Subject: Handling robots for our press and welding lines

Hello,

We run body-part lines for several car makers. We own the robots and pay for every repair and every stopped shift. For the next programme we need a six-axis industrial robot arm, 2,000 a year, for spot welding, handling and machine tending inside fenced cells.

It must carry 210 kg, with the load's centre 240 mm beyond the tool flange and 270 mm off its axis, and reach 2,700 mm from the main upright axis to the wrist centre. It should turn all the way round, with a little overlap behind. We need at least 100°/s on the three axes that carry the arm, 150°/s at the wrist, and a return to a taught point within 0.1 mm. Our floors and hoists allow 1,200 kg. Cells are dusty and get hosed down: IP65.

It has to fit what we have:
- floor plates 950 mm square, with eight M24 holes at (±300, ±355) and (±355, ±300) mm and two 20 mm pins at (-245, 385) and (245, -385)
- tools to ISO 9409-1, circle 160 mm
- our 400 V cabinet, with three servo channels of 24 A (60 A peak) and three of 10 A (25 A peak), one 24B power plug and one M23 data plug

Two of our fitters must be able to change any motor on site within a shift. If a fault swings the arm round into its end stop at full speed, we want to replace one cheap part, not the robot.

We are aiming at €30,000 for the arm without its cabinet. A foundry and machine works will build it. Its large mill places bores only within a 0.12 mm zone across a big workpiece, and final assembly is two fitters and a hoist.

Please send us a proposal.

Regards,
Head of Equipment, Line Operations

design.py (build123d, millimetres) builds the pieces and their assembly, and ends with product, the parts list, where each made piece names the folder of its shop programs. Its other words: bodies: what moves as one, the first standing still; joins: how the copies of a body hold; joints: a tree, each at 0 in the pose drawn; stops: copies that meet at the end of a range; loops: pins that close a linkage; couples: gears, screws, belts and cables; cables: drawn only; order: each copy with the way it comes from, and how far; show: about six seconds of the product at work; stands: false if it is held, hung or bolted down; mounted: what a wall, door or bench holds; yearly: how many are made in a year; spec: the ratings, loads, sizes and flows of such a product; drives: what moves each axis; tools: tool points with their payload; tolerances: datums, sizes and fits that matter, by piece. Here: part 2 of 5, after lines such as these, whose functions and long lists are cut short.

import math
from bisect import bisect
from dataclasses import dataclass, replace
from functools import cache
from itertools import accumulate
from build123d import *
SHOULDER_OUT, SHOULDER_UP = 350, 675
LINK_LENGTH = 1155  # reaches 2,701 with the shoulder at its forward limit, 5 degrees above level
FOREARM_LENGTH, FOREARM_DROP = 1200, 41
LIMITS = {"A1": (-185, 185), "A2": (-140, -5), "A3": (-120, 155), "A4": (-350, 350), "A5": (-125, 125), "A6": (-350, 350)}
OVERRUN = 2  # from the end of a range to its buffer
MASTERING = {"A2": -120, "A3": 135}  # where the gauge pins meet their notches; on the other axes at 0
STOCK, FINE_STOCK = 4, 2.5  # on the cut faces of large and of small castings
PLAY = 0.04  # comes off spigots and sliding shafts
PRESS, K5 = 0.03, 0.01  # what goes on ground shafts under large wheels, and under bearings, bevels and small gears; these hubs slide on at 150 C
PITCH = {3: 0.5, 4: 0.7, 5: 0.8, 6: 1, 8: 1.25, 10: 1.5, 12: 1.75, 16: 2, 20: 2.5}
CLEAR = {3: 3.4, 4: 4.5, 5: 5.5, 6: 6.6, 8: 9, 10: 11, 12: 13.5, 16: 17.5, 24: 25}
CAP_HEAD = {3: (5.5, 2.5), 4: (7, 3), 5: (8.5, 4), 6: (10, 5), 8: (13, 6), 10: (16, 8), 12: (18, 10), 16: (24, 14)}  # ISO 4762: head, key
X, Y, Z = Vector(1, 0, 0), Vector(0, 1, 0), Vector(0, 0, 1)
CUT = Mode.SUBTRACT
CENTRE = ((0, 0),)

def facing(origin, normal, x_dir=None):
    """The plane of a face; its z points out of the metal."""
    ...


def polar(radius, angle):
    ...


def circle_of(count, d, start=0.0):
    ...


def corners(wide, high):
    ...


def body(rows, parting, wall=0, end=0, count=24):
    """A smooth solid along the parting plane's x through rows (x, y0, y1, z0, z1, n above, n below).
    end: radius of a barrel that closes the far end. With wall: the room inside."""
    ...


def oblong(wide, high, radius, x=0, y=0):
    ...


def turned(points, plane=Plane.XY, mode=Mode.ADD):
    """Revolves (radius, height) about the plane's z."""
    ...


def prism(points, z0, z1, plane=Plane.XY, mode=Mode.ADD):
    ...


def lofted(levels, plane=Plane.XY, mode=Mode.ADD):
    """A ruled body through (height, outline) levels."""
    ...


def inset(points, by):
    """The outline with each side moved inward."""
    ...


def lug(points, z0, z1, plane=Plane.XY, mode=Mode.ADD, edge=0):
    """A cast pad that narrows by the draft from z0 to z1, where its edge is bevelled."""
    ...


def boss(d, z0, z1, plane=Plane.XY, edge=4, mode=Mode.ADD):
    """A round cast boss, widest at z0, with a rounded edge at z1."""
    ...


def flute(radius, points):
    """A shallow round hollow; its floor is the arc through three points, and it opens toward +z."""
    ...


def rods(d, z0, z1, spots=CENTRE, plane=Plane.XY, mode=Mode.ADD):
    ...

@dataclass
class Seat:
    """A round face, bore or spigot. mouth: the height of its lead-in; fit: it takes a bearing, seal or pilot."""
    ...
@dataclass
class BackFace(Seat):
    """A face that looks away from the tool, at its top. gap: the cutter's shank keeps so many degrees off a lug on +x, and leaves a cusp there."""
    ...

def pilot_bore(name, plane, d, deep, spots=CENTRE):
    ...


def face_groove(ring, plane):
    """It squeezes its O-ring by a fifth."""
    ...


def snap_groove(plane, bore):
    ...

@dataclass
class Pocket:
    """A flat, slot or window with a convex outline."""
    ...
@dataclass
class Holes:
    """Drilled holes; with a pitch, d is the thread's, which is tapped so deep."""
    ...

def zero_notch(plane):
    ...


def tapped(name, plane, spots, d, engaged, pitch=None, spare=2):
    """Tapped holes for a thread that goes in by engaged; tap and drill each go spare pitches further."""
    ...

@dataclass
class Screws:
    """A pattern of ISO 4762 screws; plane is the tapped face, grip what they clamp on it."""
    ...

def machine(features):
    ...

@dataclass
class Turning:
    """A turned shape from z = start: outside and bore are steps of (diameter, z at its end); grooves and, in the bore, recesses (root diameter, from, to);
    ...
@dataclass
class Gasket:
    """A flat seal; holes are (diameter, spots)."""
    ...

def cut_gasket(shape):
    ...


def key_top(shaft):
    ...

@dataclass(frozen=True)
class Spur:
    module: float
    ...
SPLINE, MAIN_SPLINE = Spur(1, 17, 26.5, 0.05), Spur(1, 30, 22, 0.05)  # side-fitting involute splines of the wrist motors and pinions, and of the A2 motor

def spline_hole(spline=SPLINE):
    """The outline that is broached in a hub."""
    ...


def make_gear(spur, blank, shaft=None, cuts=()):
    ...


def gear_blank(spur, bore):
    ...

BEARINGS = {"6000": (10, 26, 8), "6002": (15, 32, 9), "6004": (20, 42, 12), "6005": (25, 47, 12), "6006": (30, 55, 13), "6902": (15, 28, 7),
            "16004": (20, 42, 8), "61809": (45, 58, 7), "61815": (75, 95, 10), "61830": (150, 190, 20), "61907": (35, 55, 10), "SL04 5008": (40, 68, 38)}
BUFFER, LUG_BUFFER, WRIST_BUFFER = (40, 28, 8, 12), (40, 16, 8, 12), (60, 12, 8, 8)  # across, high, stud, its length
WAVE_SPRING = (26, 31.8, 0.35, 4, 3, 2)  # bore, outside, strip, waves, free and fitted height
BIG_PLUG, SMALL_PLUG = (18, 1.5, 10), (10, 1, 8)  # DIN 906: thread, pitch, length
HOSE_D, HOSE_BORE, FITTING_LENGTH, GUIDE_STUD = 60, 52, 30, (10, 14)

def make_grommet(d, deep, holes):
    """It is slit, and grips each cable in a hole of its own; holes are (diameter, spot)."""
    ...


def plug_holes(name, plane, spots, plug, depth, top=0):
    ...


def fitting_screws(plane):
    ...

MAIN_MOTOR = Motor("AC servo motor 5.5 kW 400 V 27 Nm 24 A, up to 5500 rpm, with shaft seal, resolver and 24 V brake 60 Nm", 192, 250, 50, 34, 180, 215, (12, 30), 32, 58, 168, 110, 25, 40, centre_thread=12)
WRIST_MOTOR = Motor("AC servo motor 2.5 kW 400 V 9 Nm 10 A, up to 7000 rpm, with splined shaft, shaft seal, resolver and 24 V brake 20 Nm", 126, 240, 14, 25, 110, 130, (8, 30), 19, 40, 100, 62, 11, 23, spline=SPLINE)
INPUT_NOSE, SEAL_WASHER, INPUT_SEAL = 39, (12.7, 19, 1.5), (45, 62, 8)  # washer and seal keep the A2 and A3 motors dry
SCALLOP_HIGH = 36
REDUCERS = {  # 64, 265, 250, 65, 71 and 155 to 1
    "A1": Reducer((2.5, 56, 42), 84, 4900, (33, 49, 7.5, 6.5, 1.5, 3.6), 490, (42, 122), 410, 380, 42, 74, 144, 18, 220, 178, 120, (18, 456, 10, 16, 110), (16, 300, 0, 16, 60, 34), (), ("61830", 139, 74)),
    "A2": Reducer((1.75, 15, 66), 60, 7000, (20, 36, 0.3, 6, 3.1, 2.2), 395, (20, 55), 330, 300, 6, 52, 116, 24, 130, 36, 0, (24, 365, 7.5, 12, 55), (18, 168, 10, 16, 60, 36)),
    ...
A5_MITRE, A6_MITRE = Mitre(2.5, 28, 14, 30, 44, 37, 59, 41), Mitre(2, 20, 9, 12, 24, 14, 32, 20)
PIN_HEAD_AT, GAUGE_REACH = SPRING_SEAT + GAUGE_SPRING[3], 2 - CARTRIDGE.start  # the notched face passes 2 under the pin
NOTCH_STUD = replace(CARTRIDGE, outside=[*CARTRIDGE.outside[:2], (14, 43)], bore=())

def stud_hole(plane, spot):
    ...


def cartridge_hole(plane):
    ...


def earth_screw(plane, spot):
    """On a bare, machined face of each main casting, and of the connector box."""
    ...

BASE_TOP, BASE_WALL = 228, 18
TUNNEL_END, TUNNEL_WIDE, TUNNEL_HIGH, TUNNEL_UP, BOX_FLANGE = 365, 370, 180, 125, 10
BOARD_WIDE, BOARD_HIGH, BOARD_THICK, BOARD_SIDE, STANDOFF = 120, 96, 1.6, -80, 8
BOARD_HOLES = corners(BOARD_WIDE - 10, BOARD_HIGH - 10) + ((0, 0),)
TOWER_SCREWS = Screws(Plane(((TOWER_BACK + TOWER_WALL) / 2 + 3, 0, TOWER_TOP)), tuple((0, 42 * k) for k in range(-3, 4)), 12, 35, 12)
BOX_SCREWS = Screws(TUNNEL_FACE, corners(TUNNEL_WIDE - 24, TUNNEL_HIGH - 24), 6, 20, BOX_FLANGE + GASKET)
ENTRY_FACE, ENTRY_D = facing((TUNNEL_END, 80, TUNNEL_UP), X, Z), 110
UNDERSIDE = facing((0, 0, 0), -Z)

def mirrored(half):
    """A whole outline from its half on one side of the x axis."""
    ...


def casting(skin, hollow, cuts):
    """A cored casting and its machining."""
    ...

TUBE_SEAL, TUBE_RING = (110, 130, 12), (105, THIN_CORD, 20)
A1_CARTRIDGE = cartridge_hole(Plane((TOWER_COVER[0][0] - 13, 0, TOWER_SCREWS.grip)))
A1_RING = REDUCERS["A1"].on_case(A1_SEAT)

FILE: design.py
LUG_THICK, NOSE_AT, NOSE_D, NOSE_WIDE = 25, 301, 48, 70
A1_CASE_SCREWS = replace(A1_RING, spots=A1_RING.spots[3:-3])
LUG_SCREWS = replace(A1_RING, spots=A1_RING.spots[:3] + A1_RING.spots[-3:], length=130, grip=A1_RING.grip + LUG_THICK)  # each bears 75 kN when the trailing stop bends
STOP_LUG, LUG_PARTING = mirrored([(288, 30), (262, 63, 60), (230, 86, 30), (199, 156, 200), (142, 204, 16), (116, 167, 12), (174, 112, 180), (201, 44, 100)]), Plane.XY.offset(-LUG_THICK / 2)
LUG_NECK = ((255, 62, 14), (264, 56, 15), (280, 38, 21), (NOSE_AT - 5, 32, 23))  # it swells toward the nose: x, half width, half height
LUG_RIB, RIB_HALF = oblong(96, 44, 4, NOSE_AT - 48), 23.5  # it runs back between the middle screws, and is milled off the seat
NOSE_FACES = [facing(LUG_PARTING.origin + X * NOSE_AT + side * (NOSE_WIDE / 2), side) for side in (Y, -Y)]
LUG_BUFFERS = [tapped("buffer", face, CENTRE, *LUG_BUFFER[2:]) for face in NOSE_FACES]
LUG_CUTS = [
    Pocket("rib on the seat", Plane.XY, oblong(70, 70, 12, 227), FINE_STOCK, RIB_HALF - LUG_THICK / 2),
    Pocket("seat", Plane.XY, oblong(156, 420, 12, 184), top=FINE_STOCK),
    Seat("screw seat", UNDERSIDE.offset(LUG_THICK), 28, top=FINE_STOCK, spots=LUG_SCREWS.spots),
    *(Seat("buffer face", face, NOSE_D + 4, top=14) for face in NOSE_FACES),
    Holes("screw holes", Plane.XY, LUG_SCREWS.spots, CLEAR[LUG_SCREWS.d], LUG_THICK + 4), *LUG_BUFFERS]


@cache
def stop_lug_skin():
    half = NOSE_WIDE / 2 + FINE_STOCK
    with BuildPart() as blank:
        for side in (1, -1):
            lug(STOP_LUG, 0, side * (LUG_THICK / 2 + FINE_STOCK), LUG_PARTING)
            lug(LUG_RIB, 0, side * RIB_HALF, LUG_PARTING)
        lofted([(x, [(w, 0), (w - 3, h, 8), (3 - w, h, 8), (-w, 0), (3 - w, -h, 8), (w - 3, -h, 8)]) for x, w, h in LUG_NECK], facing(LUG_PARTING.origin, X))
        turned([(0, -half - 1), (NOSE_D / 2, -half), (NOSE_D / 2, half), (0, half + 1)], NOSE_FACES[0].offset(-NOSE_WIDE / 2))
    return blank.part


def make_stop_lug():
    """Origin on A1, in the face that seats. Its nose carries a buffer on each flank."""
    with BuildPart() as stop:
        add(stop_lug_skin())
        machine(LUG_CUTS)
    return stop.part


NOTCH_PLATE, NOTCH_PLATE_AT = oblong(47, 26, 9, -14.5), -236
NOTCH_SCREWS = Screws(Plane((NOTCH_PLATE_AT, 0, -REDUCERS["A1"].front - SCALLOP_HIGH)), ((-1, 6), (-1, -6)), 5, 16, 8)
NOTCH_PLATE_CUTS = [Holes("screw holes", UNDERSIDE, NOTCH_SCREWS.spots, CLEAR[NOTCH_SCREWS.d], NOTCH_SCREWS.grip + 1),
                    zero_notch(facing((TOWER_SCREWS.plane.origin.X + A1_CARTRIDGE.plane.origin.X - NOTCH_PLATE_AT, 0, 0), -Z))]


def make_notch_plate():
    """It stands out of the rear scallop of the A1 reducer, under the tower's gauge pin."""
    with BuildPart() as plate:
        prism(NOTCH_PLATE, 0, NOTCH_SCREWS.grip)
        machine(NOTCH_PLATE_CUTS)
    return plate.part


# ---- Connector box: origin in the middle of its flange's face, z away from the base
BOX_LONG, BOX_WALL, BOX_END = 164, 6, (228, 92, 14, 0, -35)
PANEL_FACE = Plane((*BOX_END[3:], BOX_LONG))
PANEL, PANEL_THICK = oblong(222, 88, 12), 4
PANEL_SCREWS = Screws(PANEL_FACE, tuple((48 * k, y) for y in (37, -37) for k in range(-2, 3)), 5, 12, PANEL_THICK)
PANEL_WINDOW, PANEL_RECESS, RECESS_DEEP = oblong(176, 48, 8), oblong(204, 64, 8, -6), 1.6  # the panel seats metal on metal, and so squeezes its gasket by a fifth
POWER_AT, POWER_CUTOUT, DATA_AT, DATA_CUTOUT = -19, (112, 36), 72, 20  # a size 24B bulkhead housing, an M23 socket
POWER_SCREWS = Screws(Plane((POWER_AT, 0, PANEL_THICK)), corners(130, 32), 4, 8, 4)
DATA_SCREWS = Screws(Plane((DATA_AT, 0, PANEL_THICK)), corners(25, 25), 4, 8, 4)
PANEL_THREADS = [POWER_SCREWS.tapped("power socket"), DATA_SCREWS.tapped("data socket")]
BOX_EARTH = earth_screw(PANEL_FACE.offset(-9), (-91, 0))
BOX_CUTS = [
    Pocket("flange", UNDERSIDE, oblong(TUNNEL_WIDE + 30, TUNNEL_HIGH + 30, 32), 0, 3),
    Pocket("panel face", PANEL_FACE, oblong(260, 128, 32), 0, 3),
    Pocket("gasket recess", PANEL_FACE, PANEL_RECESS, -RECESS_DEEP, 0),
    Holes("flange screws", UNDERSIDE, BOX_SCREWS.spots, CLEAR[BOX_SCREWS.d], BOX_FLANGE + 2),
    Seat("earth seat", BOX_EARTH.plane, 20, 0, 9, spots=BOX_EARTH.spots),
    PANEL_SCREWS.tapped("panel"), BOX_EARTH.blind("earth point")]
BOX_ROOT, BOX_WAIST = oblong(TUNNEL_WIDE - 6, TUNNEL_HIGH - 4, 56), oblong(296, 169, 34)
BOX_GASKET = Gasket(oblong(TUNNEL_WIDE, TUNNEL_HIGH, 12), inset(BOX_ROOT, BOX_WALL), [(CLEAR[BOX_SCREWS.d], BOX_SCREWS.spots)])
PANEL_GASKET = Gasket(inset(PANEL_RECESS, 0.3), inset(PANEL_RECESS, 6), [], 2)


@cache
def box_skin():
    with BuildPart() as box:
        lug(BOX_GASKET.edge, -3, BOX_FLANGE)
        lofted([(BOX_FLANGE, BOX_ROOT), (85, BOX_WAIST), (BOX_LONG + 3, oblong(*BOX_END))])
    return box.part


@cache
def box_hollow():
    with BuildPart() as room:
        lofted([(-4, inset(BOX_ROOT, BOX_WALL - 1)), (BOX_FLANGE, inset(BOX_ROOT, BOX_WALL + 1)), (82, inset(BOX_WAIST, BOX_WALL + 1)),
                (BOX_LONG - 8, inset(oblong(234, 98, 16, 0, -32), BOX_WALL + 1))])
        lug(PANEL_WINDOW, -9, 4, PANEL_FACE)
        for x, y in PANEL_SCREWS.spots:  # pads keep the threads blind; those at the ends run into the corners
            more = 12 * (abs(x) > PANEL_WINDOW[0][0])
            lug(oblong(14 + 1.5 * more, 26, 6, x + math.copysign(0.75 * more, x), y + math.copysign(6, y)), -7, -15, PANEL_FACE, CUT)
        lug(oblong(41, 17, 8, -103), 5, -26, PANEL_FACE, CUT)  # pad of the earth screw
    return room.part


def make_connector_box():
    return casting(box_skin(), box_hollow(), BOX_CUTS)


def make_box_gasket():
    return cut_gasket(BOX_GASKET)


def make_panel_gasket():
    return cut_gasket(PANEL_GASKET)


# The harness: each motor's power and resolver cable, then the earth lead. Diameter, radius in the bundle, radius at the entry plate, angle
LEADS = [(15, 34, 43, 170), (7, 34, 43, 135), (15, 34, 43, 15), (7, 34, 43, 50), *((d, 16, 22, 180 + 45 * k) for k, d in enumerate((15, 7, 10, 7, 10, 7, 10, 7))), (5, 34, 43, 215)]
ENTRY_TURN = -60
ENTRY_HOLES = [(d, polar(radius, ENTRY_TURN - angle)) for d, _, radius, angle in LEADS]


def make_entry_plate():
    return make_grommet(ENTRY_D, 14, ENTRY_HOLES)


def make_connector_panel():
    with BuildPart() as panel:
        prism(PANEL, 0, PANEL_THICK)
        prism(oblong(*POWER_CUTOUT, 3, POWER_AT), 0, PANEL_THICK, mode=CUT)
        rods(DATA_CUTOUT, 0, PANEL_THICK, [(DATA_AT, 0)], mode=CUT)
        rods(CLEAR[PANEL_SCREWS.d], 0, PANEL_THICK, PANEL_SCREWS.spots, mode=CUT)
        machine(PANEL_THREADS)
    return panel.part


def make_power_socket():
    with BuildPart() as socket:
        prism(oblong(140, 43, 4), 0, POWER_SCREWS.grip)
        prism(oblong(120, 43, 5), 0, 26)
        prism(oblong(POWER_CUTOUT[0] - 2, POWER_CUTOUT[1] - 2, 3), -16, 0)
        prism(oblong(*POWER_CUTOUT, 3), 14, 26, mode=CUT)
        for k in range(6):  # one insert for each motor and its brake
            prism(oblong(14, 30, 0, 16 * k - 40), 14, 22)
        rods(CLEAR[POWER_SCREWS.d], 0, POWER_SCREWS.grip, POWER_SCREWS.spots, mode=CUT)
    return socket.part


def make_data_socket():
    with BuildPart() as socket:
        prism(oblong(34, 34, 4), 0, DATA_SCREWS.grip)
        Turning(-16, [(DATA_CUTOUT - 1, 0), (23, 22)], [(0, 10), (18, 22)]).turn()
        rods(CLEAR[DATA_SCREWS.d], 0, DATA_SCREWS.grip, DATA_SCREWS.spots, mode=CUT)
    return socket.part


BOARD_HOLE = 3.2
RESOLVER_SOCKETS = [(x, y) for y in (38, -38) for x in (-30, 0, 30)]
BOARD_INLET = (-50, 0)


def make_resolver_board():
    with BuildPart() as board:
        prism(oblong(BOARD_WIDE, BOARD_HIGH, 0), 0, BOARD_THICK)
        rods(BOARD_HOLE, 0, BOARD_THICK, BOARD_HOLES, mode=CUT)
    return board.part


@cache
def make_standoff(d, high, stud):
    with BuildPart() as standoff:
        prism(circle_of(6, CAP_HEAD[d][0] + 0.8), 0, high)
        rods(d, -stud, 0)
        rods(d, high - 2 * d, high, mode=CUT)
    return standoff.part


# ---- Column: origin on the floor, under A1
RING_D, DECK = 490, 458
RING_FOOT = BASE_TOP + REDUCERS["A1"].flange_at[1]
DRUM_D, DRUM_BACK, A2_MOTOR_BACK = 430, 160, 136
PIVOT_BACK, PIVOT_UP, BALANCE_SIDE = -447, 605, 250
BALANCE_BEARING = "SL04 5008"
PIN_D, EYE_BORE, EYE_WIDE = BEARINGS[BALANCE_BEARING]
A1_PINION, A1_WHEEL, A1_MOTOR_ANGLE, A1_GEARS_UP, A1_MOTOR_UP = Spur(3, 22, 26, 0.15), Spur(3, 88, 24, 0.15), 120, 398, 456
A1_MOTOR_AT = polar(A1_PINION.module * (A1_PINION.teeth + A1_WHEEL.teeth) / 2, A1_MOTOR_ANGLE)
LINK_A2_FACE, LINK_A3_FACE = 40, 175
COLUMN_ROWS = [  # x, bottom, top, far side, near side, fullness near and far
    (-503, 580, 632, -40, 192, 4, 3), (-485, 554, 657, -52, 198, 4.5, 3), (-447, 532, 672, -76, 199, 5, 3), (-400, 495, 676, -112, 192, 5, 3.5),
    (-320, 434, 672, -170, 174, 5, 4), (-240, 390, 674, -200, 158, 5, 4),
    (-110, 366, 692, -226, 130, 5, 4), (-10, 364, 718, -228, 100, 5, 4), (60, 364, 752, -216, 44, 4, 4), (125, 364, 800, -192, 22, 3, 4),
    (200, 366, 836, -156, 10, 3, 4), (260, 378, 850, -130, 10, 3, 4), (350, 410, 850, -105, 10, 3, 4), (420, 450, 830, -90, 10, 3, 4),
    (480, 500, 800, -75, 10, 3, 4), (525, 570, 760, -60, 10, 3, 4)]
COLUMN_CORE = [  # x, bottom, top, far side, near side, corners cut off far and near
    (-482, 578, 636, 30, -168, 19, 19), (-447, 558, 648, 56, -180, 32, 36), (-400, 521, 653, 92, -176, 45, 43), (-320, 452, 651, 152, -158, 59, 46),
    (-240, 412, 654, 185, -143, 64, 48), (-110, 400, 671, 211, -114, 74, 50), (-10, 400, 697, 213, -78, 78, 46), (60, 400, 728, 199, -25, 82, 32),
    (125, 390, 776, 174, 4, 82, 9), (200, 390, 814, 138, 10, 80, 9), (260, 400, 826, 113, 10, 68, 9), (340, 430, 826, 92, 10, 56, 9)]
A2_SIDE = facing((SHOULDER_OUT, 0, SHOULDER_UP), -Y)
A2_SEAT = A2_SIDE.offset(LINK_A2_FACE)
PIVOT_SIDE = facing((PIVOT_BACK, 0, PIVOT_UP), -Y)
PIVOT_FACE = PIVOT_SIDE.offset(BALANCE_SIDE - EYE_WIDE / 2)
RING_FACE = facing((0, 0, RING_FOOT), -Z)
A1_MOTOR_FACE = facing((*A1_MOTOR_AT, A1_MOTOR_UP), Z, Vector(*polar(1, A1_MOTOR_ANGLE + 90)))
A2_MOTOR_FACE = facing((SHOULDER_OUT, A2_MOTOR_BACK, SHOULDER_UP), Y, -X)
A2_SEAL_FACE = A2_SIDE.offset(-116)
COLUMN_EARTH = earth_screw(A1_MOTOR_FACE, (112, 0))
COLUMN_HOSE, HOSE_LOBES = facing((-365, -140, 476), -Y), (polar(50, 180), polar(46, 292))
A2_CASE_SCREWS = REDUCERS["A2"].on_case(A2_SEAT)
PIVOT_DEEP = 62
PIVOT_SCREW = Screws(PIVOT_FACE.offset(-PIVOT_DEEP), CENTRE, 12, 120, PIVOT_DEEP + EYE_WIDE - 5)
REAR_BUFFER = tapped("buffer", Plane((95, -95, 548)), CENTRE, *BUFFER[2:])
LEDGE = REAR_BUFFER.plane.origin - (0, 25, 60)  # the middle of the end of the ledge that carries it
GUIDE_ANGLE, GUIDE_REACH = 260, 82
GUIDE_FACE = facing((*polar(RING_D / 2, GUIDE_ANGLE), 375), Vector(*polar(1, GUIDE_ANGLE)), Z)
COLUMN_PLUGS = [plug_holes("A1 oil", Plane.XY.offset(DECK), ((-120, -30),), BIG_PLUG, 36), plug_holes("A2 oil", A2_MOTOR_FACE, ((42, 118), (42, -118)), BIG_PLUG, 32)]
A2_GAUGE_RADIUS, A2_GAUGE_ANGLE, A2_GAUGE_OUT = 228, 278, 52  # of the cartridge in the link
A2_NOTCH_SIDE = Plane(A2_SIDE.location * Rot(0, 0, A2_GAUGE_ANGLE - MASTERING["A2"]))
A2_STUD = stud_hole(A2_NOTCH_SIDE.offset(A2_GAUGE_OUT - GAUGE_REACH - NOTCH_STUD.end), (A2_GAUGE_RADIUS, 0))
CLAMP_D, BRACKET = 94, mirrored([(84, 32, 12), (24, 54, 50), (-54, 54, 53)])
BRACKET_SCREWS = Screws(facing((0, 0, DECK), Z, Vector(*polar(1, 200))), ((70, 20), (70, -20)), 6, 20, 8)
# Folded, the robot hangs on three swivelling M16 eyes, two on lugs of the column and one on the link, which bears most (590 kg).
# Its centre of gravity lies below their triangle and 60 inside it; legs of 2, 2 and 1.55 m clear the forearm by 40.
LIFTING_SEATS = [Plane((x, 250, z)) for x, z in ((-290, 600), (150, 660))]


def eye_thread(plane):
    return tapped("lifting eye", plane, CENTRE, 16, 24)


COLUMN_CUTS = [
    Seat("A1 motor face", A1_MOTOR_FACE, 256, top=3),
    pilot_bore("A1 motor pilot", A1_MOTOR_FACE, MAIN_MOTOR.pilot, 4),
    face_groove("A1 motor", A1_MOTOR_FACE),
    Seat("A1 face", RING_FACE, RING_D + 10, inner=370),
    pilot_bore("A1 seat", RING_FACE, REDUCERS["A1"].body, 24),
    Seat("way of the cable tube", facing((0, 0, DECK), -Z), TUBE_SEAL[0] + 4, -0.5, 34),
    Seat("tube seal seat", facing((0, 0, DECK - 10), -Z), TUBE_SEAL[1], 0, 23, mouth=22, fit=True),
    Seat("A2 flange recess", A2_CASE_SCREWS.plane, REDUCERS["A2"].flange + 5, STOCK + 0.1, 36),
    Seat("A2 face", A2_CASE_SCREWS.plane, REDUCERS["A2"].flange + 5, top=STOCK + 0.1),
    pilot_bore("A2 seat", A2_CASE_SCREWS.plane, REDUCERS["A2"].body, 63),
    Seat("A2 motor face", A2_MOTOR_FACE, 280),
    pilot_bore("A2 motor pilot", A2_MOTOR_FACE, MAIN_MOTOR.pilot, 5),
    Seat("way of the A2 input", A2_MOTOR_FACE, INPUT_SEAL[0] + 7, -21, -5),
    Seat("A2 seal seat", A2_SEAL_FACE, INPUT_SEAL[1], 0, 11, mouth=10, fit=True),
    Seat("pivot face", PIVOT_FACE, 66),
    Seat("pivot bore", PIVOT_FACE, PIN_D, -PIVOT_DEEP, 0, mouth=0, fit=True),
    Seat("hose fitting face", COLUMN_HOSE, 98),
    Seat("stud face", A2_STUD.plane, 18, top=6, spots=A2_STUD.spots),
    A1_RING.tapped("A1 case"), A2_CASE_SCREWS.tapped("A2 case"), MAIN_MOTOR.screws(A1_MOTOR_FACE).blind("A1 motor"), MAIN_MOTOR.screws(A2_MOTOR_FACE).blind("A2 motor"),
    PIVOT_SCREW.tapped("pivot pin"), fitting_screws(COLUMN_HOSE).tapped("hose fitting"), REAR_BUFFER, tapped("hose guide", GUIDE_FACE, CENTRE, *GUIDE_STUD), *COLUMN_PLUGS,
    COLUMN_EARTH.tapped("earth point"), A2_STUD, BRACKET_SCREWS.tapped("harness bracket"), *(cut for plane in LIFTING_SEATS for cut in (Seat("eye seat", plane, 40, top=8), eye_thread(plane)))]


@cache
def column_skin():
    with BuildPart() as column:
        add(body(COLUMN_ROWS, Plane.XZ, count=24))
        turned([(0, RING_FOOT - STOCK), (RING_D / 2, RING_FOOT - STOCK), (RING_D / 2, 394, 20), (140, 462, 150), (0, 470)], Plane.XY.rotated((0, 0, 90)))
        turned([(0, 362), (60, 362), (128, 420, 20), (127, DECK), (0, DECK)], Plane(A1_MOTOR_AT))  # pad of the A1 motor
        turned([(0, -DRUM_BACK), (DRUM_D / 2 - 20, -DRUM_BACK, 48), (DRUM_D / 2 - 3, -90, 100), (DRUM_D / 2, 0), (DRUM_D / 2 - 0.4, 10), (DRUM_D / 2 - 3.4, 13), (0, 13)], A2_SIDE.rotated((0, 170, 0)))
        turned([(0, STOCK), (140, STOCK), (145, STOCK + 5), (148, 80), (0, 80)], A2_MOTOR_FACE, CUT)
        turned([(0, -130), (48, -130), (45, -30), (42, -27), (36, -26), (34, -23), (33, -12), (31, -10), (25, -9), (24.5, STOCK), (0, STOCK)], PIVOT_FACE)
        for side in (-14, STOCK - COLUMN_HOSE.origin.Y):
            boss(102, 0, side, COLUMN_HOSE.offset(COLUMN_HOSE.origin.Y), edge=3)
        lug([(150, 380), (250, 384), (324, 404, 10), (324, 466, 10), (150, 460)], 0, 96, Plane.XZ, edge=5)  # forward stop of A2
        prism(oblong(54, 120, 6, LEDGE.X, LEDGE.Z), 0, -LEDGE.Y, Plane.XZ)
        lug(oblong(50, 28, 13, A2_GAUGE_RADIUS - 11), 0, -30, A2_NOTCH_SIDE, edge=3)  # boss of the notch stud
        lug(oblong(50, 40, 8, PIVOT_BACK, 660), 0, 172, Plane.XZ, edge=3)  # pad on the outrigger
        for x, y, z in (seat.origin for seat in LIFTING_SEATS):
            lug(oblong(56, 50, 6, x, z - 19), -130, -y - 26, Plane.XZ, edge=4)
        for x, z in HOSE_LOBES:
            boss(30, 0, 126, Plane(COLUMN_HOSE.offset(COLUMN_HOSE.origin.Y).location * Pos(x, z)))
    return column.part


def duct(rows):
    """An eight-sided room along x."""
    rings = [[(x, far - c, low), (x, far, low + c), (x, far, high - c), (x, far - c, high), (x, near + k, high), (x, near, high - k), (x, near, low + k), (x, near + k, low)]
             for x, low, high, far, near, c, k in rows]
    sides = [(a[k - 1], a[k], b[k], b[k - 1]) for a, b in zip(rings, rings[1:]) for k in range(8)]
    return Solid(Shell([Face(Wire.make_polygon(points)) for points in (rings[0][::-1], *sides, rings[-1])]))


@cache
def column_hollow():
    with BuildPart() as room:
        add(duct(COLUMN_CORE))
        prism([(-600, 300), (400, 300), (400, 416), (215, 416, 20), (160, DECK, 20), (-600, DECK)], -400, 400, Plane.XZ, CUT)
        turned([(0, 60), (212, 60), (200, -52), (182, -66), (180, -300), (0, -300)], A2_SIDE, CUT)
        rods(114, 132, 300, plane=PIVOT_SIDE, mode=CUT)
        rods(126, -22, 100, plane=COLUMN_HOSE, mode=CUT)
        prism([(-230, -66, 40), (0, -66, 30), (66, 10, 30), (66, 290), (-230, 290)], DECK, 830)  # niche of the A1 motor
        prism([(-385, -104, 60), (-150, -88, 40), (-150, 165, 20), (-385, 70, 70)], 610, 760)
        turned([(0, 320), (200, 320), (200, 370), (184, 370), (183, 392), (179, 396), (149, 400), (145, 404), (144, 423), (141, 426), (53, 426), (53, DECK + 5), (0, DECK + 5)])
        rods(A1_PINION.tip + 12, 385, DECK + 5, [A1_MOTOR_AT])
        rods(PIN_D - 2 * STOCK, STOCK - PIVOT_DEEP, 40, plane=PIVOT_FACE)
        lug([(172, 420, 8), (250, 406, 8), (300, 420, 8), (300, 450, 8), (172, 446, 8)], -30, 80, Plane.XZ)
        turned([(0, 40), (195, 40), (195, -11), (161, -11), (161, -76), (150, -80), (148, -103), (145, -106), (22, -106), (22, -190), (0, -190)], A2_SIDE)
        prism([(-36, -12, 20), (4, -34, 20), (130, 10, 20), (60, 100, 20)], -125, -40, COLUMN_HOSE)
        turned([(0, -90), (HOSE_BORE / 2, -90), (HOSE_BORE / 2, STOCK - 1), (52, STOCK - 1), (54, 70), (0, 70)], COLUMN_HOSE)
    return room.part


def make_column():
    return casting(column_skin(), column_hollow(), COLUMN_CUTS)


# The pinion slides onto its motor by hand, so the motor's bearings take no force. The key drives it; one set screw bears on the key and one on the shaft.
PINION_HUB_D, PINION_HUB_LONG, SET_SCREW = 56, 24, (8, PITCH[8], 10)
A1_PINION_BLANK = Turning(-PINION_HUB_LONG, [(PINION_HUB_D, 0), (A1_PINION.tip, A1_PINION.wide)], [(MAIN_MOTOR.shaft + PLAY / 2, A1_PINION.wide)])
A1_WHEEL_BLANK = gear_blank(A1_WHEEL, REDUCERS["A1"].sun)
SET_SCREW_HOLES = [tapped("set screw", facing(out * PINION_HUB_D / 2 - Z * PINION_HUB_LONG / 2, out), CENTRE, SET_SCREW[0], (PINION_HUB_D - MAIN_MOTOR.shaft) / 2) for out in (X, Y)]
SET_SCREW_TIPS = key_top(MAIN_MOTOR.shaft), MAIN_MOTOR.shaft / 2


def make_a1_pinion():
    return make_gear(A1_PINION, A1_PINION_BLANK, MAIN_MOTOR.shaft, SET_SCREW_HOLES)


def make_a1_centre_gear():
    return make_gear(A1_WHEEL, A1_WHEEL_BLANK, REDUCERS["A1"].sun)


def make_harness_bracket():
    """It holds the harness clamp over the cable tube, so that the leads twist clear of the tube and pull on no plug."""
    with BuildPart() as bracket:
        prism(BRACKET, 0, BRACKET_SCREWS.grip)
        rods(CLAMP_D, 0, BRACKET_SCREWS.grip, mode=CUT)
        rods(CLEAR[BRACKET_SCREWS.d], 0, BRACKET_SCREWS.grip, BRACKET_SCREWS.spots, mode=CUT)
    return bracket.part


def make_harness_clamp():
    return make_grommet(CLAMP_D, BRACKET_SCREWS.grip, [(d, polar(radius, angle)) for d, radius, _, angle in LEADS])


@cache
def make_guide(d, reach):
    with BuildPart() as guide:
        Turning(-GUIDE_STUD[1], [(GUIDE_STUD[0], 0), (20, reach - d / 2 - 5)]).turn()
        turned(oblong(9, 32, 3, d / 2 + 7.5), facing((0, 0, reach), Y))
    return guide.part


# ---- Link: origin on A2 in the arm's plane, x along it, y to the rear, z outboard
LINK_PARTING, LINK_WALL, HUB_D, ELBOW_D = 226, 13, 400, 330
HEEL_BACK, HEEL_D, HEEL_IN, HEEL_OUT, HEEL_GAP, HEEL_DEEP, HEEL_RECESS = 200, 116, 168, 346, 50, 114, 76
HEEL_SLOT_END, HEEL_SLOT_RADIUS = 140, 24  # the rod eye's slot ends round in the rear wall
LINK_ROWS = [  # x, front, rear, inboard, outboard, fullness outboard and inboard
    (-130, -140, 140, -170, 100, 6, 5), (-60, -198, 196, -176, 116, 6, 5), (0, -213, 212, -178, 126, 6, 5), (106, -207, 204, -178, 142, 6, 5),
    (213, -191, 177, -156, 156, 6, 4.5), (320, -175, 157, -112, 165, 6, 4), (427, -160, 142, -68, 168, 6, 3.5), (534, -147, 131, -40, 166, 6, 3.5),
    (641, -138, 127, -28, 159, 6, 3.5), (748, -132, 126, -28, 148, 6, 3.5), (855, -131, 127, -32, 131, 6, 3.5), (962, -143, 139, -40, 106, 5.5, 3.5),
    (1069, -156, 156, -43, 72, 5, 3.5), (LINK_LENGTH + ELBOW_D / 2, -ELBOW_D / 2, ELBOW_D / 2, -43, 44, 4.5, 3.5)]
LINK_FLUTES = [(50, ((260, 49, 388), (510, 50, 385), (760, 49, 374))), (30, ((865, -75, 356), (865, 10, 351), (865, 95, 356)))]  # along and across the outboard face
LINK_ELBOW = Plane((LINK_LENGTH, 0, 0))
PAD_ANGLES, PAD_RADIUS = (-10, 33), 213  # of the two buffers on the forearm
BACK_STOP = Plane(LINK_ELBOW.location * Rot(0, 0, PAD_ANGLES[1] - LIMITS["A3"][0] + OVERRUN))  # the upper buffer's seat at the backward end of A3
A3_GAUGE_RADIUS, A3_GAUGE_OUT = 178, 182
LINK_EARS = [  # outline, inboard and outboard face
    ([(-14, -180), (-14, -272, 8), (30, -266, 50), (110, -196), (110, -160)], 42, 88),  # carries the forward buffer
    ([(60, 160), (150, 246, 20), (212, 244, 35), (205, 120)], 72, 120),  # meets the rear buffer
    ([*oblong(46, 38, 6, LINK_LENGTH - PAD_RADIUS)[2:], *((*tuple(BACK_STOP.from_local_coords((PAD_RADIUS + out, BUFFER[1] - 1)))[:2], 6) for out in (-23, 23))], 132, 200),  # meets the buffers of A3
    ([(-100, -150), (-172, -184, 14), (-166, -85)], 170, LINK_PARTING),  # clamping lug
    ([(LINK_LENGTH + 145, -36), (LINK_LENGTH + 215, 0, 20), (LINK_LENGTH + 145, 36)], A3_GAUGE_OUT - 10, A3_GAUGE_OUT)]  # gauge lug of A3
A2_CARRIER_SCREWS = REDUCERS["A2"].on_carrier(Plane.XY.offset(LINK_A2_FACE))
A3_CARRIER_SCREWS = REDUCERS["A3"].on_carrier(LINK_ELBOW.offset(LINK_A3_FACE))
HUB_PLATE, DRIVER_WAY = A2_CARRIER_SCREWS.grip, 198  # the arch leaves that circle open over the screws of A2
A2_HUB, A3_HUB = facing(A2_CARRIER_SCREWS.plane.origin, -Z), facing(A3_CARRIER_SCREWS.plane.origin, -Z)
HEEL_FACE = Plane((0, HEEL_BACK, HEEL_OUT - 26))
HEEL_PIN_PROUD = 1  # the pin stands on the floor of its bore with its head clear, so that its screw doesn't squeeze the fork
HEEL_SCREW = Screws(HEEL_FACE.offset(-HEEL_DEEP), CENTRE, 12, 130, HEEL_DEEP + HEEL_PIN_PROUD - 5)
FRONT_BUFFER = tapped("buffer", facing((-14, -242, 65), -X), CENTRE, *BUFFER[2:])
LINK_CARTRIDGES = [cartridge_hole(Plane(at)) for at in ((*polar(A2_GAUGE_RADIUS, A2_GAUGE_ANGLE), A2_GAUGE_OUT), (LINK_LENGTH + A3_GAUGE_RADIUS, 0, A3_GAUGE_OUT))]
ELBOW_FLOOR, ELBOW_COVER_D, COVER_SPACER = A3_CARRIER_SCREWS.plane.offset(HUB_PLATE), 238, (5, 20, 8)
LINK_EARTH = earth_screw(ELBOW_FLOOR, (-69, 0))
SPACER_HOLES = tapped("cover spacers", ELBOW_FLOOR, circle_of(3, 138), COVER_SPACER[0], COVER_SPACER[2])
ELBOW_SCREWS = Screws(ELBOW_FLOOR.offset(COVER_SPACER[1]), SPACER_HOLES.spots, COVER_SPACER[0], 10, 2)
LINK_TOOLING = [Holes("tooling", A2_HUB, ((182, -218),), CLEAR[8], 84), Holes("tooling", Plane.XY.offset(LINK_PARTING), ((-152, -158),), CLEAR[8], 58)]
LINK_LIFTING = facing((456, -152, LINK_PARTING), -Y)
LINK_CUTS = [
    Seat("A2 face", A2_HUB, HUB_D + 6),
    pilot_bore("A2 pilot", A2_HUB, REDUCERS["A2"].pilot, HUB_PLATE + STOCK + 1),
    BackFace("seat of the A2 screws", A2_HUB, DRIVER_WAY, -HUB_PLATE - STOCK - 1, -HUB_PLATE),
    Seat("A3 face", A3_HUB, ELBOW_D),
    pilot_bore("A3 pilot", A3_HUB, REDUCERS["A3"].pilot, HUB_PLATE + STOCK + 1),
    Seat("seat of the A3 screws", A3_CARRIER_SCREWS.plane.offset(HUB_PLATE), 212),
    Seat("heel recess", HEEL_FACE, HEEL_RECESS, 0, 29, mouth=HEEL_OUT - HEEL_FACE.origin.Z),
    Seat("heel bore", HEEL_FACE, PIN_D, -HEEL_DEEP, 0, mouth=0, fit=True),
    Pocket("eye seat", facing(LINK_LIFTING.offset(13).origin + Z * 22, -Z), oblong(66, 26, 11), 0, 66),
    A2_CARRIER_SCREWS.clear("A2 screws", A2_HUB), A3_CARRIER_SCREWS.clear("A3 screws", A3_HUB), HEEL_SCREW.tapped("heel pin"), FRONT_BUFFER, *LINK_CARTRIDGES, *LINK_TOOLING,
    LINK_EARTH.tapped("earth point"), SPACER_HOLES, eye_thread(LINK_LIFTING)]


@cache
def link_skin():
    heel = [(-78, HEEL_BACK - 2, HEEL_D / 2), (-4, HEEL_BACK + 78, HEEL_D / 2), (150, HEEL_BACK - 36), (16, HEEL_BACK - 120)]
    with BuildPart() as link:
        add(body(LINK_ROWS, Plane.XY.offset(LINK_PARTING), end=ELBOW_D / 2, count=40))
        prism([(-200, 200), (-125, 200), (-20, 330, 120), (0, 420), (-200, 420)], -300, 300, Plane.XZ, CUT)
        boss(HUB_D + 6, LINK_PARTING - 3, LINK_A2_FACE - STOCK, Plane.XY.rotated((0, 0, 20)))
        lug(heel, LINK_PARTING + 6, HEEL_OUT, edge=8)
        lug(heel, LINK_PARTING + 6, HEEL_IN, edge=8)
        for ear, inboard, outboard in LINK_EARS:
            lug(ear, outboard, inboard, edge=2)
        boss(ELBOW_D - 8, LINK_PARTING - 8, LINK_A3_FACE - STOCK, LINK_ELBOW, edge=2)
        for radius, floor in LINK_FLUTES:
            flute(radius, floor)
    return link.part

@cache
def link_hollow():
    floor, shelf = (face + HUB_PLATE + STOCK for face in (LINK_A2_FACE, LINK_A3_FACE))
    bore = REDUCERS["A2"].pilot / 2 - STOCK
    with BuildPart() as room:
        add(body(LINK_ROWS[2:-1], Plane.XY.offset(LINK_PARTING), LINK_WALL))
        rods(HUB_D - 10, 0, floor + 6, mode=CUT)
        rods(ELBOW_D - 20, 0, shelf + 3, plane=LINK_ELBOW, mode=CUT)
        turned([(0, -40), (18, -40, 6), (26, 0), (0, 0)], LINK_LIFTING, CUT)
        for radius, floor_line in LINK_FLUTES:
            flute(radius + LINK_WALL, [Vector(point) - Z * LINK_WALL for point in floor_line])
        prism(oblong(150, 150, 55, -20, HEEL_BACK + 25), 160, 400, mode=CUT)
        turned([(0, 10), (bore, 10), (bore, floor), (176, floor, 20), (184, LINK_PARTING + 2), (0, LINK_PARTING + 2)])
        rods(PIN_D + 20, HEEL_IN, LINK_PARTING + 2, [(0, HEEL_BACK)], mode=CUT)  # keeps a wall between the pin's core and the hub's
        prism([(-150, -140), (-20, -186, 40), (68, -116, 90), (72, 30, 130), (-40, 150, 30), (-150, 110)], 150, 410)  # the arch that the hose enters by
        rods(24, 150, LINK_EARS[3][1], [polar(HUB_D / 2, 226)])  # blunts the horn where the arch leaves the hub
        rods(DRIVER_WAY, 150, 410)
        rods(26, 0, 44, plane=LINK_CARTRIDGES[0].plane)
        inner, outer = BALANCE_SIDE - HEEL_GAP / 2 - 1, BALANCE_SIDE + HEEL_GAP / 2
        prism([(-130, inner), (HEEL_SLOT_END, inner, HEEL_SLOT_RADIUS), (HEEL_SLOT_END, outer, HEEL_SLOT_RADIUS), (-130, outer)], -290, -100, Plane.XZ)
        rods(PIN_D - 2 * STOCK, STOCK - HEEL_DEEP, STOCK, plane=HEEL_FACE)  # the pin's bore and recess are cored, so that the heel freezes sound
        rods(HEEL_RECESS - 2 * STOCK, STOCK, 60, plane=HEEL_FACE)
        turned([(0, 140), (56, 140), (56, shelf), (122, shelf, 5), (126, 360), (0, 360)], LINK_ELBOW)
        prism(oblong(110, 120, 50, -95), 240, 360, LINK_ELBOW)
    return room.part


def make_link():
    return casting(link_skin(), link_hollow(), LINK_CUTS)


def make_elbow_cover():
    with BuildPart() as cover:
        rods(ELBOW_COVER_D, 0, ELBOW_SCREWS.grip)
        rods(CLEAR[ELBOW_SCREWS.d], 0, ELBOW_SCREWS.grip, ELBOW_SCREWS.spots, mode=CUT)
    return cover.part


# ---- Forearm: origin on A3 in the arm's plane, x forward
REAR_WALL, FOREARM_END, COLLAR_D, COLLAR_PILOT, FOREARM_WALL = -200, 763, 244, 198, 14
WRIST_PINION, WRIST_WHEEL = Spur(1.5, 25, 20), Spur(1.5, 85, 18)
SHAFTS_APART = WRIST_PINION.module * (WRIST_PINION.teeth + WRIST_WHEEL.teeth)
SHAFT_SPOTS = ((SHAFTS_APART / 2, 0), (-SHAFTS_APART / 2, 0))  # A4 above, A5 below
FOREARM_ROWS = [  # x, bottom, top, far side, near side, fullness near and far
    (REAR_WALL - STOCK, -211, 146, -88, 88, 5, 5), (-100, -203, 156, -106, 108, 3.5, 3.5), (0, -194, 164, -116, 116, 3, 3), (130, -185, 143, -118, 118, 2.8, 2.8),
    (240, -176, 115, -116, 116, 2.6, 2.6), (340, -170, 99, -114, 114, 2.5, 2.5), (455, -161, 86, -114, 114, 2.3, 2.3), (560, -158, 80, -117, 117, 2.1, 2.1),
    (690, -163, 81, -122, 122, 2, 2), (FOREARM_END + STOCK, -163, 81, -122, 122, 2, 2)]
CHEEK_ROWS = [(60, -70, 120, -30, 34, 5, 2), (230, -66, 84, -30, 36, 5, 2), (400, -112, 44, -24, 32, 5, 2), (540, -122, 22, -20, 27, 4, 2), (660, -90, 0, -10, 18, 3, 2)]
RIDGE, RIDGE_LONG, RIDGE_RADII = facing((312, -62, 34), Vector(1, -0.01, -0.02)), 400, (45, 23)  # it runs out from the hose boss toward the collar
FOREARM_LUGS = ((-172, 177), (210, 165))  # carry the user's equipment
A3_SIDE = facing((0, 0, 0), -Y)
A3_SEAT = A3_SIDE.offset(LINK_A3_FACE)
A3_MOTOR_FACE = facing((0, 38, 0), Y)
A3_CASE_SCREWS = REDUCERS["A3"].on_case(A3_SEAT)
A3_SEAL_FACE, FOREARM_EARTH = A3_SIDE.offset(24), earth_screw(A3_MOTOR_FACE, (112, 0))
REAR_FACE, FRONT_FACE = facing((REAR_WALL, 0, -FOREARM_DROP), -X, Z), facing((FOREARM_END, 0, -FOREARM_DROP), X, Z)
REAR_MOTOR_FACES = [facing(REAR_FACE.origin + Z * up, -X, -Z) for up, _ in SHAFT_SPOTS]
FOREARM_HOSE = Plane(Pos(300, -82, 130) * Rot(60, -33, 0))
CABLE_DROP = (329, -50)  # where the harness comes down beside the A4 drive shaft
GUARD_D, GUARD_BORE, GUARD_SPAN = 48, 36, (250, 452)  # cast tunnels keep the harness off the drive shafts, and guide these on their way in
GROMMET_FACE, GROMMET, GROMMET_TURN = facing((235, 108, -30), Y), (56, 10), 48
GROMMET_HOLES = {**{k: polar(LEADS[k][1], LEADS[k][3] + GROMMET_TURN) for k in range(4, 10)}, -1: (0, 0)}  # by lead: those of A3 to A5, and earth
A4_OUTPUT, WRIST_SCREW_LENGTH = 195, 190
A4_RING = REDUCERS["A4"].on_case(Plane.XY.offset(A4_OUTPUT))
A4_CASE_SCREWS = replace(A4_RING, spots=A4_RING.spots[2::4])
WRIST_SCREWS = Screws(FRONT_FACE, tuple(s for s in A4_RING.spots if s not in A4_CASE_SCREWS.spots), A4_RING.d, WRIST_SCREW_LENGTH, A4_OUTPUT - REDUCERS["A4"].flange_at[0])
A3_MOTOR_SCREWS = replace(MAIN_MOTOR.screws(A3_MOTOR_FACE), length=40)  # two diameters deep, as all that carry load in aluminium
A3_STUD = stud_hole(A3_SIDE.offset(A3_GAUGE_OUT - GAUGE_REACH - NOTCH_STUD.end), polar(A3_GAUGE_RADIUS, MASTERING["A3"]))
ELBOW_BUFFERS = [tapped("buffer", facing(A3_SIDE.from_local_coords((*polar(PAD_RADIUS, a), 148)), A3_SIDE.from_local_coords(polar(1, a + turn)), Y), CENTRE, *BUFFER[2:])
                 for a, turn in zip(PAD_ANGLES, (-90, 90))]
FOREARM_PLUGS = [plug_holes("A3 oil", facing((0, -46, z), way), CENTRE, BIG_PLUG, abs(z) - 112, 14) for z, way in ((154, Z), (-184, -Z))]
FOREARM_CUTS = [
    Seat("A3 face", A3_CASE_SCREWS.plane, 352),
    pilot_bore("A3 seat", A3_CASE_SCREWS.plane, REDUCERS["A3"].body, 68),
    Seat("stud face", A3_STUD.plane, 36, spots=A3_STUD.spots),
    Seat("way of the A3 input", A3_SEAL_FACE, 52, -6, 11),
    Seat("A3 seal seat", A3_SEAL_FACE, INPUT_SEAL[1], 0, 11, mouth=10, fit=True),
    Seat("A3 motor face", A3_MOTOR_FACE, 256),
    pilot_bore("A3 motor pilot", A3_MOTOR_FACE, MAIN_MOTOR.pilot, 20),
    Seat("grommet face", GROMMET_FACE, 70, 0, 10),
    Seat("grommet hole", GROMMET_FACE, GROMMET[0], -14, 0),
    Pocket("rear wall", REAR_FACE, oblong(390, 200, 32, 9)),
    pilot_bore("wrist motor pilot", REAR_FACE, WRIST_MOTOR.pilot, 27, SHAFT_SPOTS),
    Seat("wrist face", FRONT_FACE, COLLAR_D + 10),
    Seat("wrist pilot", FRONT_FACE, COLLAR_PILOT, -46, 0, mouth=0, fit=True),
    Seat("hose fitting face", FOREARM_HOSE, 100),
    A3_CASE_SCREWS.tapped("A3 case"), A3_MOTOR_SCREWS.tapped("A3 motor"), A3_STUD, *(WRIST_MOTOR.screws(face).tapped("wrist motor") for face in REAR_MOTOR_FACES),
    WRIST_SCREWS.tapped("wrist"), fitting_screws(FOREARM_HOSE).tapped("hose fitting"), *ELBOW_BUFFERS, *FOREARM_PLUGS, FOREARM_EARTH.tapped("earth point"),
    *(tapped("equipment", Plane((x, 0, top)), ((0, -25), (0, 25)), 10, 12) for x, top in FOREARM_LUGS)]


@cache
def forearm_skin():
    with BuildPart() as arm:
        add(body(FOREARM_ROWS, Plane.XZ))
        add(body(CHEEK_ROWS, Plane.XZ.offset(88), count=12))
        turned([(0, 30), (150, 30), (172, 85, 20), (171, 125 + STOCK, 3), (0, 125 + STOCK)], A3_SIDE)
        prism([(*polar(r, a), 5) for r, a in ((186, PAD_ANGLES[0]), (242, PAD_ANGLES[0]), (242, PAD_ANGLES[1]), (186, PAD_ANGLES[1]), (184, sum(PAD_ANGLES) / 2))], 20, 169, A3_SIDE)
        boss(32, 30, 125 + STOCK, Plane(A3_SIDE.location * Pos(*A3_STUD.spots[0])), edge=2)
        for x, top in FOREARM_LUGS:
            lofted([(y, inset(oblong(46, 70, 12, x, top - 35), by)) for y, by in ((-48, 9), (-40, 1), (0, 0), (40, 1), (48, 9))], Plane.XZ)
        turned([(0, -125), (50, -125, 45), (47, STOCK), (0, STOCK)], FOREARM_HOSE)
        turned([(0, 0), (RIDGE_RADII[0], 0), (RIDGE_RADII[1], RIDGE_LONG), (0, RIDGE_LONG)], RIDGE)
    return arm.part


@cache
def forearm_hollow():
    with BuildPart() as room:
        add(body([(REAR_WALL + 26, *FOREARM_ROWS[0][1:]), *FOREARM_ROWS[1:-1], (FOREARM_END - 40, *FOREARM_ROWS[-1][1:])], Plane.XZ, FOREARM_WALL))
        turned([(0, 20), (136, 20, 10), (166, 80), (166, 200), (0, 200)], A3_SIDE, CUT)
        turned([(0, -20), (143, -20, 10), (146, -200), (0, -200)], A3_SIDE, CUT)
        for plug in FOREARM_PLUGS:
            rods(40, -80, 10, plane=plug.plane, mode=CUT)
        rods(28, -21, 21, A3_MOTOR_SCREWS.spots, A3_SIDE, CUT)  # posts for the screws of the A3 motor
        turned([(0, 160), (131, 160), (131, 59), (125, 55), (124, 34, 4), (20, 34), (20, 0), (86, 0), (86, -42), (130, -42), (133, -150), (0, -150)], A3_SIDE)
        rods(WRIST_MOTOR.pilot - 2 * STOCK, -40, 30, SHAFT_SPOTS, REAR_FACE)
        rods(COLLAR_PILOT - 2 * STOCK, -50, 30, plane=FRONT_FACE)
        turned([(0, -90), (HOSE_BORE / 2, -90, 20), (HOSE_BORE / 2, 20), (0, 20)], FOREARM_HOSE)
        turned([(0, 0), (28, 0), (28, 116, 16), (0, 116)], Plane(CABLE_DROP))
        for high, _ in SHAFT_SPOTS:
            shaft, (rear, front) = facing((0, 0, high - FOREARM_DROP), X, Z * math.copysign(1, high)), GUARD_SPAN
            turned([(GUARD_BORE / 2, front), (GUARD_BORE / 2, rear + 8), (GUARD_BORE / 2 + 2, rear), (GUARD_D / 2, rear, 2), (GUARD_D / 2, front, 3)], shaft, CUT)
            prism(oblong(60, 12, 0, GUARD_D / 2 + 27), rear + 4, front - 4, shaft, CUT)
    return room.part


def make_forearm():
    return casting(forearm_skin(), forearm_hollow(), FOREARM_CUTS)


def make_forearm_grommet():
    return make_grommet(*GROMMET, [(LEADS[k][0], spot) for k, spot in GROMMET_HOLES.items()])


# ---- Wrist collar: origin on A4 at the forearm's end, z forward
PLATE_THICK, PLATE_SPIGOT, A6_MOTOR_BACK, GEAR_ROOM, GEAR_WALL, WEB = 16, 8, 62, 150, 67, 19
CASE_SPIGOT, CASE_SEAM, INPUT_BEARING_AT = 4, 82, 71
# Each pinion gets both its bearings on the bench; the front one is small enough to pass the wheels. They slide into case and plate, and a wave spring sets one against the other.
PINION_REAR, PINION_FRONT = "6004", "6002"
SPRING_AT = GEAR_WALL + BEARINGS[PINION_FRONT][2]
CASE_START = PLATE_THICK  # forearm, plate and case seat metal on metal, on anaerobic flange sealant, as do the motors on the forearm
A5_WHEEL_AT, A4_WHEEL_AT, STUB_END, STUB_LENGTH = 21, 45, -52, 40
CASE_END = A4_RING.plane.origin.Z
WRIST_AHEAD, NECK_NEAR, NECK_FAR = FOREARM_LENGTH - FOREARM_END, 58, 52
PINION_SEAL = (20, 30, 7)
PLATE_FRONT, PLATE_BACK, A6_MOTOR_FACE = Plane.XY.offset(PLATE_THICK), facing((0, 0, 0), -Z), facing((0, 0, -A6_MOTOR_BACK), -Z)
CASE_BACK, ROOM_FLOOR, CASE_FRONT = facing((0, 0, CASE_START), -Z), facing((0, 0, GEAR_WALL), -Z), Plane.XY.offset(CASE_END)
PLATE_SCREWS = Screws(CASE_BACK, corners(60, 162), 6, 35, CASE_START + PLATE_SPIGOT)
DOWEL, DOWEL_AT = (6, 16), ((0, 88),)
OIL_WAYS = Holes("oil ways", Plane.XY.offset(GEAR_WALL + WEB), circle_of(4, 128, 45), CLEAR[8], WEB + FINE_STOCK)  # the gear room fills and drains with the A4 reducer
INPUT_GROOVE = snap_groove(facing((0, 0, INPUT_BEARING_AT), -Z), BEARINGS["61809"][1])
PLATE_CUTS = [
    Seat("front face", PLATE_FRONT.offset(CASE_SPIGOT), COLLAR_D + 8, top=FINE_STOCK),
    Seat("gear case spigot", PLATE_FRONT, COLLAR_D + 8, 0, CASE_SPIGOT, GEAR_ROOM - PLAY, CASE_SPIGOT, True),
    Seat("pinion seal seat", PLATE_FRONT, PINION_SEAL[1], -PLATE_THICK - PLATE_SPIGOT - 3, CASE_SPIGOT, fit=True, spots=SHAFT_SPOTS),
    Seat("pinion bearing seat", PLATE_FRONT, BEARINGS[PINION_REAR][1] + PLAY / 2, -BEARINGS[PINION_REAR][2], CASE_SPIGOT, mouth=0, fit=True, spots=SHAFT_SPOTS, band="JS7"),
    Seat("way of the inner shaft", PLATE_FRONT, 41, -PLATE_THICK - 3, 3),
    Seat("tube bearing seat", PLATE_FRONT, BEARINGS["6005"][1] + PLAY / 2, -BEARINGS["6005"][2], CASE_SPIGOT, mouth=3, fit=True, band="JS7"),
    Seat("motor face", A6_MOTOR_FACE, 180, top=FINE_STOCK),
    pilot_bore("motor pilot", A6_MOTOR_FACE, WRIST_MOTOR.pilot, 6),
    face_groove("A6 motor", A6_MOTOR_FACE),
    Seat("forearm spigot", PLATE_BACK, COLLAR_D + 8, 0, PLATE_SPIGOT + 2, COLLAR_PILOT - 0.22, PLATE_SPIGOT + 2, True),
    Seat("screw seat", PLATE_BACK.offset(PLATE_SPIGOT), 17, 0, 2, spots=PLATE_SCREWS.spots),
    Holes("wrist screws", PLATE_FRONT, WRIST_SCREWS.spots, CLEAR[WRIST_SCREWS.d], PLATE_THICK + 4),
    WRIST_MOTOR.screws(A6_MOTOR_FACE).tapped("A6 motor"), PLATE_SCREWS.clear("gear case screws", PLATE_FRONT, PLATE_SCREWS.grip + 1),
    Holes("dowel", PLATE_FRONT, DOWEL_AT, DOWEL[0] + 0.1, PLATE_THICK + PLATE_SPIGOT + 4, reamed=True)]
CASE_CUTS = [
    Seat("rear face", CASE_BACK, COLLAR_D + 8, top=FINE_STOCK),
    Seat("gear room", CASE_BACK, GEAR_ROOM, CASE_START - GEAR_WALL, 0, mouth=0, fit=True),
    Seat("pinion room", CASE_BACK, 46, CASE_START - GEAR_WALL, 0, spots=SHAFT_SPOTS),
    Seat("pinion bearing seat", ROOM_FLOOR, BEARINGS[PINION_FRONT][1] + PLAY / 2, GEAR_WALL - SPRING_AT - WAVE_SPRING[-1], 0, mouth=0, fit=True, spots=SHAFT_SPOTS, band="JS7"),
    Seat("way of the A4 input", ROOM_FLOOR, 54, -22, 0),
    pilot_bore("input bearing seat", ROOM_FLOOR, BEARINGS["61809"][1], INPUT_BEARING_AT + BEARINGS["61809"][2] - GEAR_WALL),
    INPUT_GROOVE, OIL_WAYS,
    Seat("front face", CASE_FRONT, COLLAR_D + 8, top=FINE_STOCK),
    pilot_bore("A4 seat", CASE_FRONT, REDUCERS["A4"].body, 23),
    Holes("wrist screws", CASE_FRONT, WRIST_SCREWS.spots, CLEAR[WRIST_SCREWS.d], CASE_END - PLATE_THICK + 1),
    A4_CASE_SCREWS.tapped("A4 case"), PLATE_SCREWS.tapped("motor plate"), Holes("dowel", CASE_BACK, tuple((x, -y) for x, y in DOWEL_AT), DOWEL[0], DOWEL[1] / 2 + 1, reamed=True),
    *(CASE_PLUGS := [plug_holes("A4 oil", facing(way * (COLLAR_D / 2 - 2) + Z * 94, way), CENTRE, SMALL_PLUG, 36, 3) for way in (X, -X)])]


@cache
def plate_skin():
    with BuildPart() as plate:
        boss(COLLAR_D + 1, PLATE_THICK + CASE_SPIGOT + FINE_STOCK, -FINE_STOCK, edge=1)
        boss(COLLAR_PILOT + 2 * FINE_STOCK, 0, -PLATE_SPIGOT - 2, edge=1)
        lug(oblong(WRIST_MOTOR.square + 2, WRIST_MOTOR.square + 2, 18), -PLATE_SPIGOT, -A6_MOTOR_BACK - FINE_STOCK)
        boss(WRIST_MOTOR.pilot - 2 * FINE_STOCK, -A6_MOTOR_BACK - FINE_STOCK, 0, edge=8, mode=CUT)
    return plate.part


def make_motor_plate():
    with BuildPart() as plate:
        add(plate_skin())
        machine(PLATE_CUTS)
    return plate.part


@cache
def case_skin():
    with BuildPart() as case:
        turned([(0, CASE_START - FINE_STOCK), (COLLAR_D / 2 + 0.5, CASE_START - FINE_STOCK), (COLLAR_D / 2 - 0.8, CASE_SEAM), (COLLAR_D / 2 - 2, CASE_SEAM + 0.5),
                (COLLAR_D / 2 - 2.9, CASE_END + FINE_STOCK), (0, CASE_END + FINE_STOCK)])
        boss(GEAR_ROOM - 2 * FINE_STOCK, CASE_START - FINE_STOCK, GEAR_WALL - FINE_STOCK, mode=CUT)
        boss(REDUCERS["A4"].body - 8, CASE_END + FINE_STOCK, GEAR_WALL + WEB, edge=6, mode=CUT)
    return case.part


def make_gear_case():
    with BuildPart() as case:
        add(case_skin())
        machine(CASE_CUTS)
    return case.part


# The drive shafts are carbon tubes on steel hubs: they whirl at 10,000 rpm and run at 6,900. Their greased splines float 3 between motor and pinion, where the lengths stray 2.3 at worst, and take up the offset.
HUB_FLOAT = 1.5
HUB_ENGAGED, HUB_HEAD, HUB_LENGTH, SHAFT_D, SHAFT_BORE = SPLINE.wide - HUB_FLOAT, 30, 60, 30, 26
PINION_SPLINE, SPLINE_NECK, NECK_END = replace(SPLINE, wide=20), 14, STUB_END + 31.5  # the hob runs out in the neck, whose far side stops the hub
DRIVE_SHAFT_GAP = WRIST_MOTOR.shaft_length - HUB_ENGAGED
DRIVE_SHAFT_LENGTH = round(FOREARM_END + NECK_END - HUB_FLOAT - REAR_WALL - DRIVE_SHAFT_GAP)
SHAFT_TUBE = (SHAFT_BORE, SHAFT_D, DRIVE_SHAFT_LENGTH - 2 * HUB_HEAD)
SHAFT_HUB = Turning(0, [(SHAFT_D, HUB_HEAD), (SHAFT_BORE - 0.2, HUB_LENGTH)], [(SPLINE.hub_bore, HUB_HEAD + 2), (20, HUB_LENGTH)], lead=1)


@cache
def make_shaft_hub():
    with BuildPart() as hub:
        SHAFT_HUB.turn()
        prism(spline_hole(), 0, HUB_LENGTH, mode=CUT)
    return hub.part


def pinion_blank(wheel_at):
    rear, front = (BEARINGS[code][0] for code in (PINION_REAR, PINION_FRONT))
    return Turning(STUB_END, [(WRIST_MOTOR.shaft, STUB_END + STUB_LENGTH), (rear + K5, PLATE_THICK), (rear + 5, wheel_at - 1), (WRIST_PINION.tip, wheel_at - 1 + WRIST_PINION.wide),
                              (front + 4, GEAR_WALL), (front + K5, SPRING_AT)], grooves=[(SPLINE_NECK, STUB_END + PINION_SPLINE.wide, NECK_END)])


def make_pinion_shaft(wheel_at):
    with BuildPart() as shaft:
        pinion_blank(wheel_at).turn()
        WRIST_PINION.cut(wheel_at - 1)
        PINION_SPLINE.cut(STUB_END)
    return shaft.part


A4_WHEEL_BORE, A5_WHEEL_BORE = 44, 28
A4_WHEEL_BLANK, A5_WHEEL_BLANK = gear_blank(WRIST_WHEEL, A4_WHEEL_BORE), gear_blank(WRIST_WHEEL, A5_WHEEL_BORE)


def make_a4_pinion():
    return make_pinion_shaft(A4_WHEEL_AT)


def make_a5_pinion():
    return make_pinion_shaft(A5_WHEEL_AT)


def make_a4_wheel():
    return make_gear(WRIST_WHEEL, A4_WHEEL_BLANK, A4_WHEEL_BORE)


def make_a5_wheel():
    return make_gear(WRIST_WHEEL, A5_WHEEL_BLANK, A5_WHEEL_BORE)


# The tube is located in the neck alone, by its front bearing; the rear one floats in the motor plate.
BEVEL_SHIM, TUBE_FLOAT = (A5_MITRE.bore, 42, 2), 1.5  # a shim behind each A5 bevel is picked to set the mesh
TUBE_BEARING_AT, NOSE_BEARING_AT = -A5_MITRE.back - BEVEL_SHIM[2] - BEARINGS["6006"][2], 24  # from the wrist centre
COUPLING_LENGTH, COUPLING_END, COUPLING_SHIM = 44, -2, (9, 15, 2)  # the shim is picked to fit, and leads the thrust of the A6 bevel to the motor
STEADY_BUSH = (14, 20, 12)  # a needle bush: it carries the hardened A6 shaft in the A5 tube, just behind its bevel
# Seals part the wrist into three oil rooms, each filled to 85%: gear room and A4 reducer; bevel room and A5 reducer; transfer gears and A6 reducer. The neck's hollow stays dry.
NECK_SEAL, SHAFT_SEAL, CROSS_SEAL = (32, 45, 7), (*STEADY_BUSH[:2], 5), (18, 28, 7)
NECK_SEAL_AT, CARRIER_SEAL_SEAT = TUBE_BEARING_AT - 1 - NECK_SEAL[2], Seat("seal seat", Plane.XY, NECK_SEAL[1], -NECK_SEAL[2], 0)
TUBE_END, SEAL_LAND = WRIST_AHEAD - A5_MITRE.shaft_end, NECK_SEAL[0] - 0.1  # ground within h11
BUSH_AT = TUBE_END - 2 - STEADY_BUSH[2]
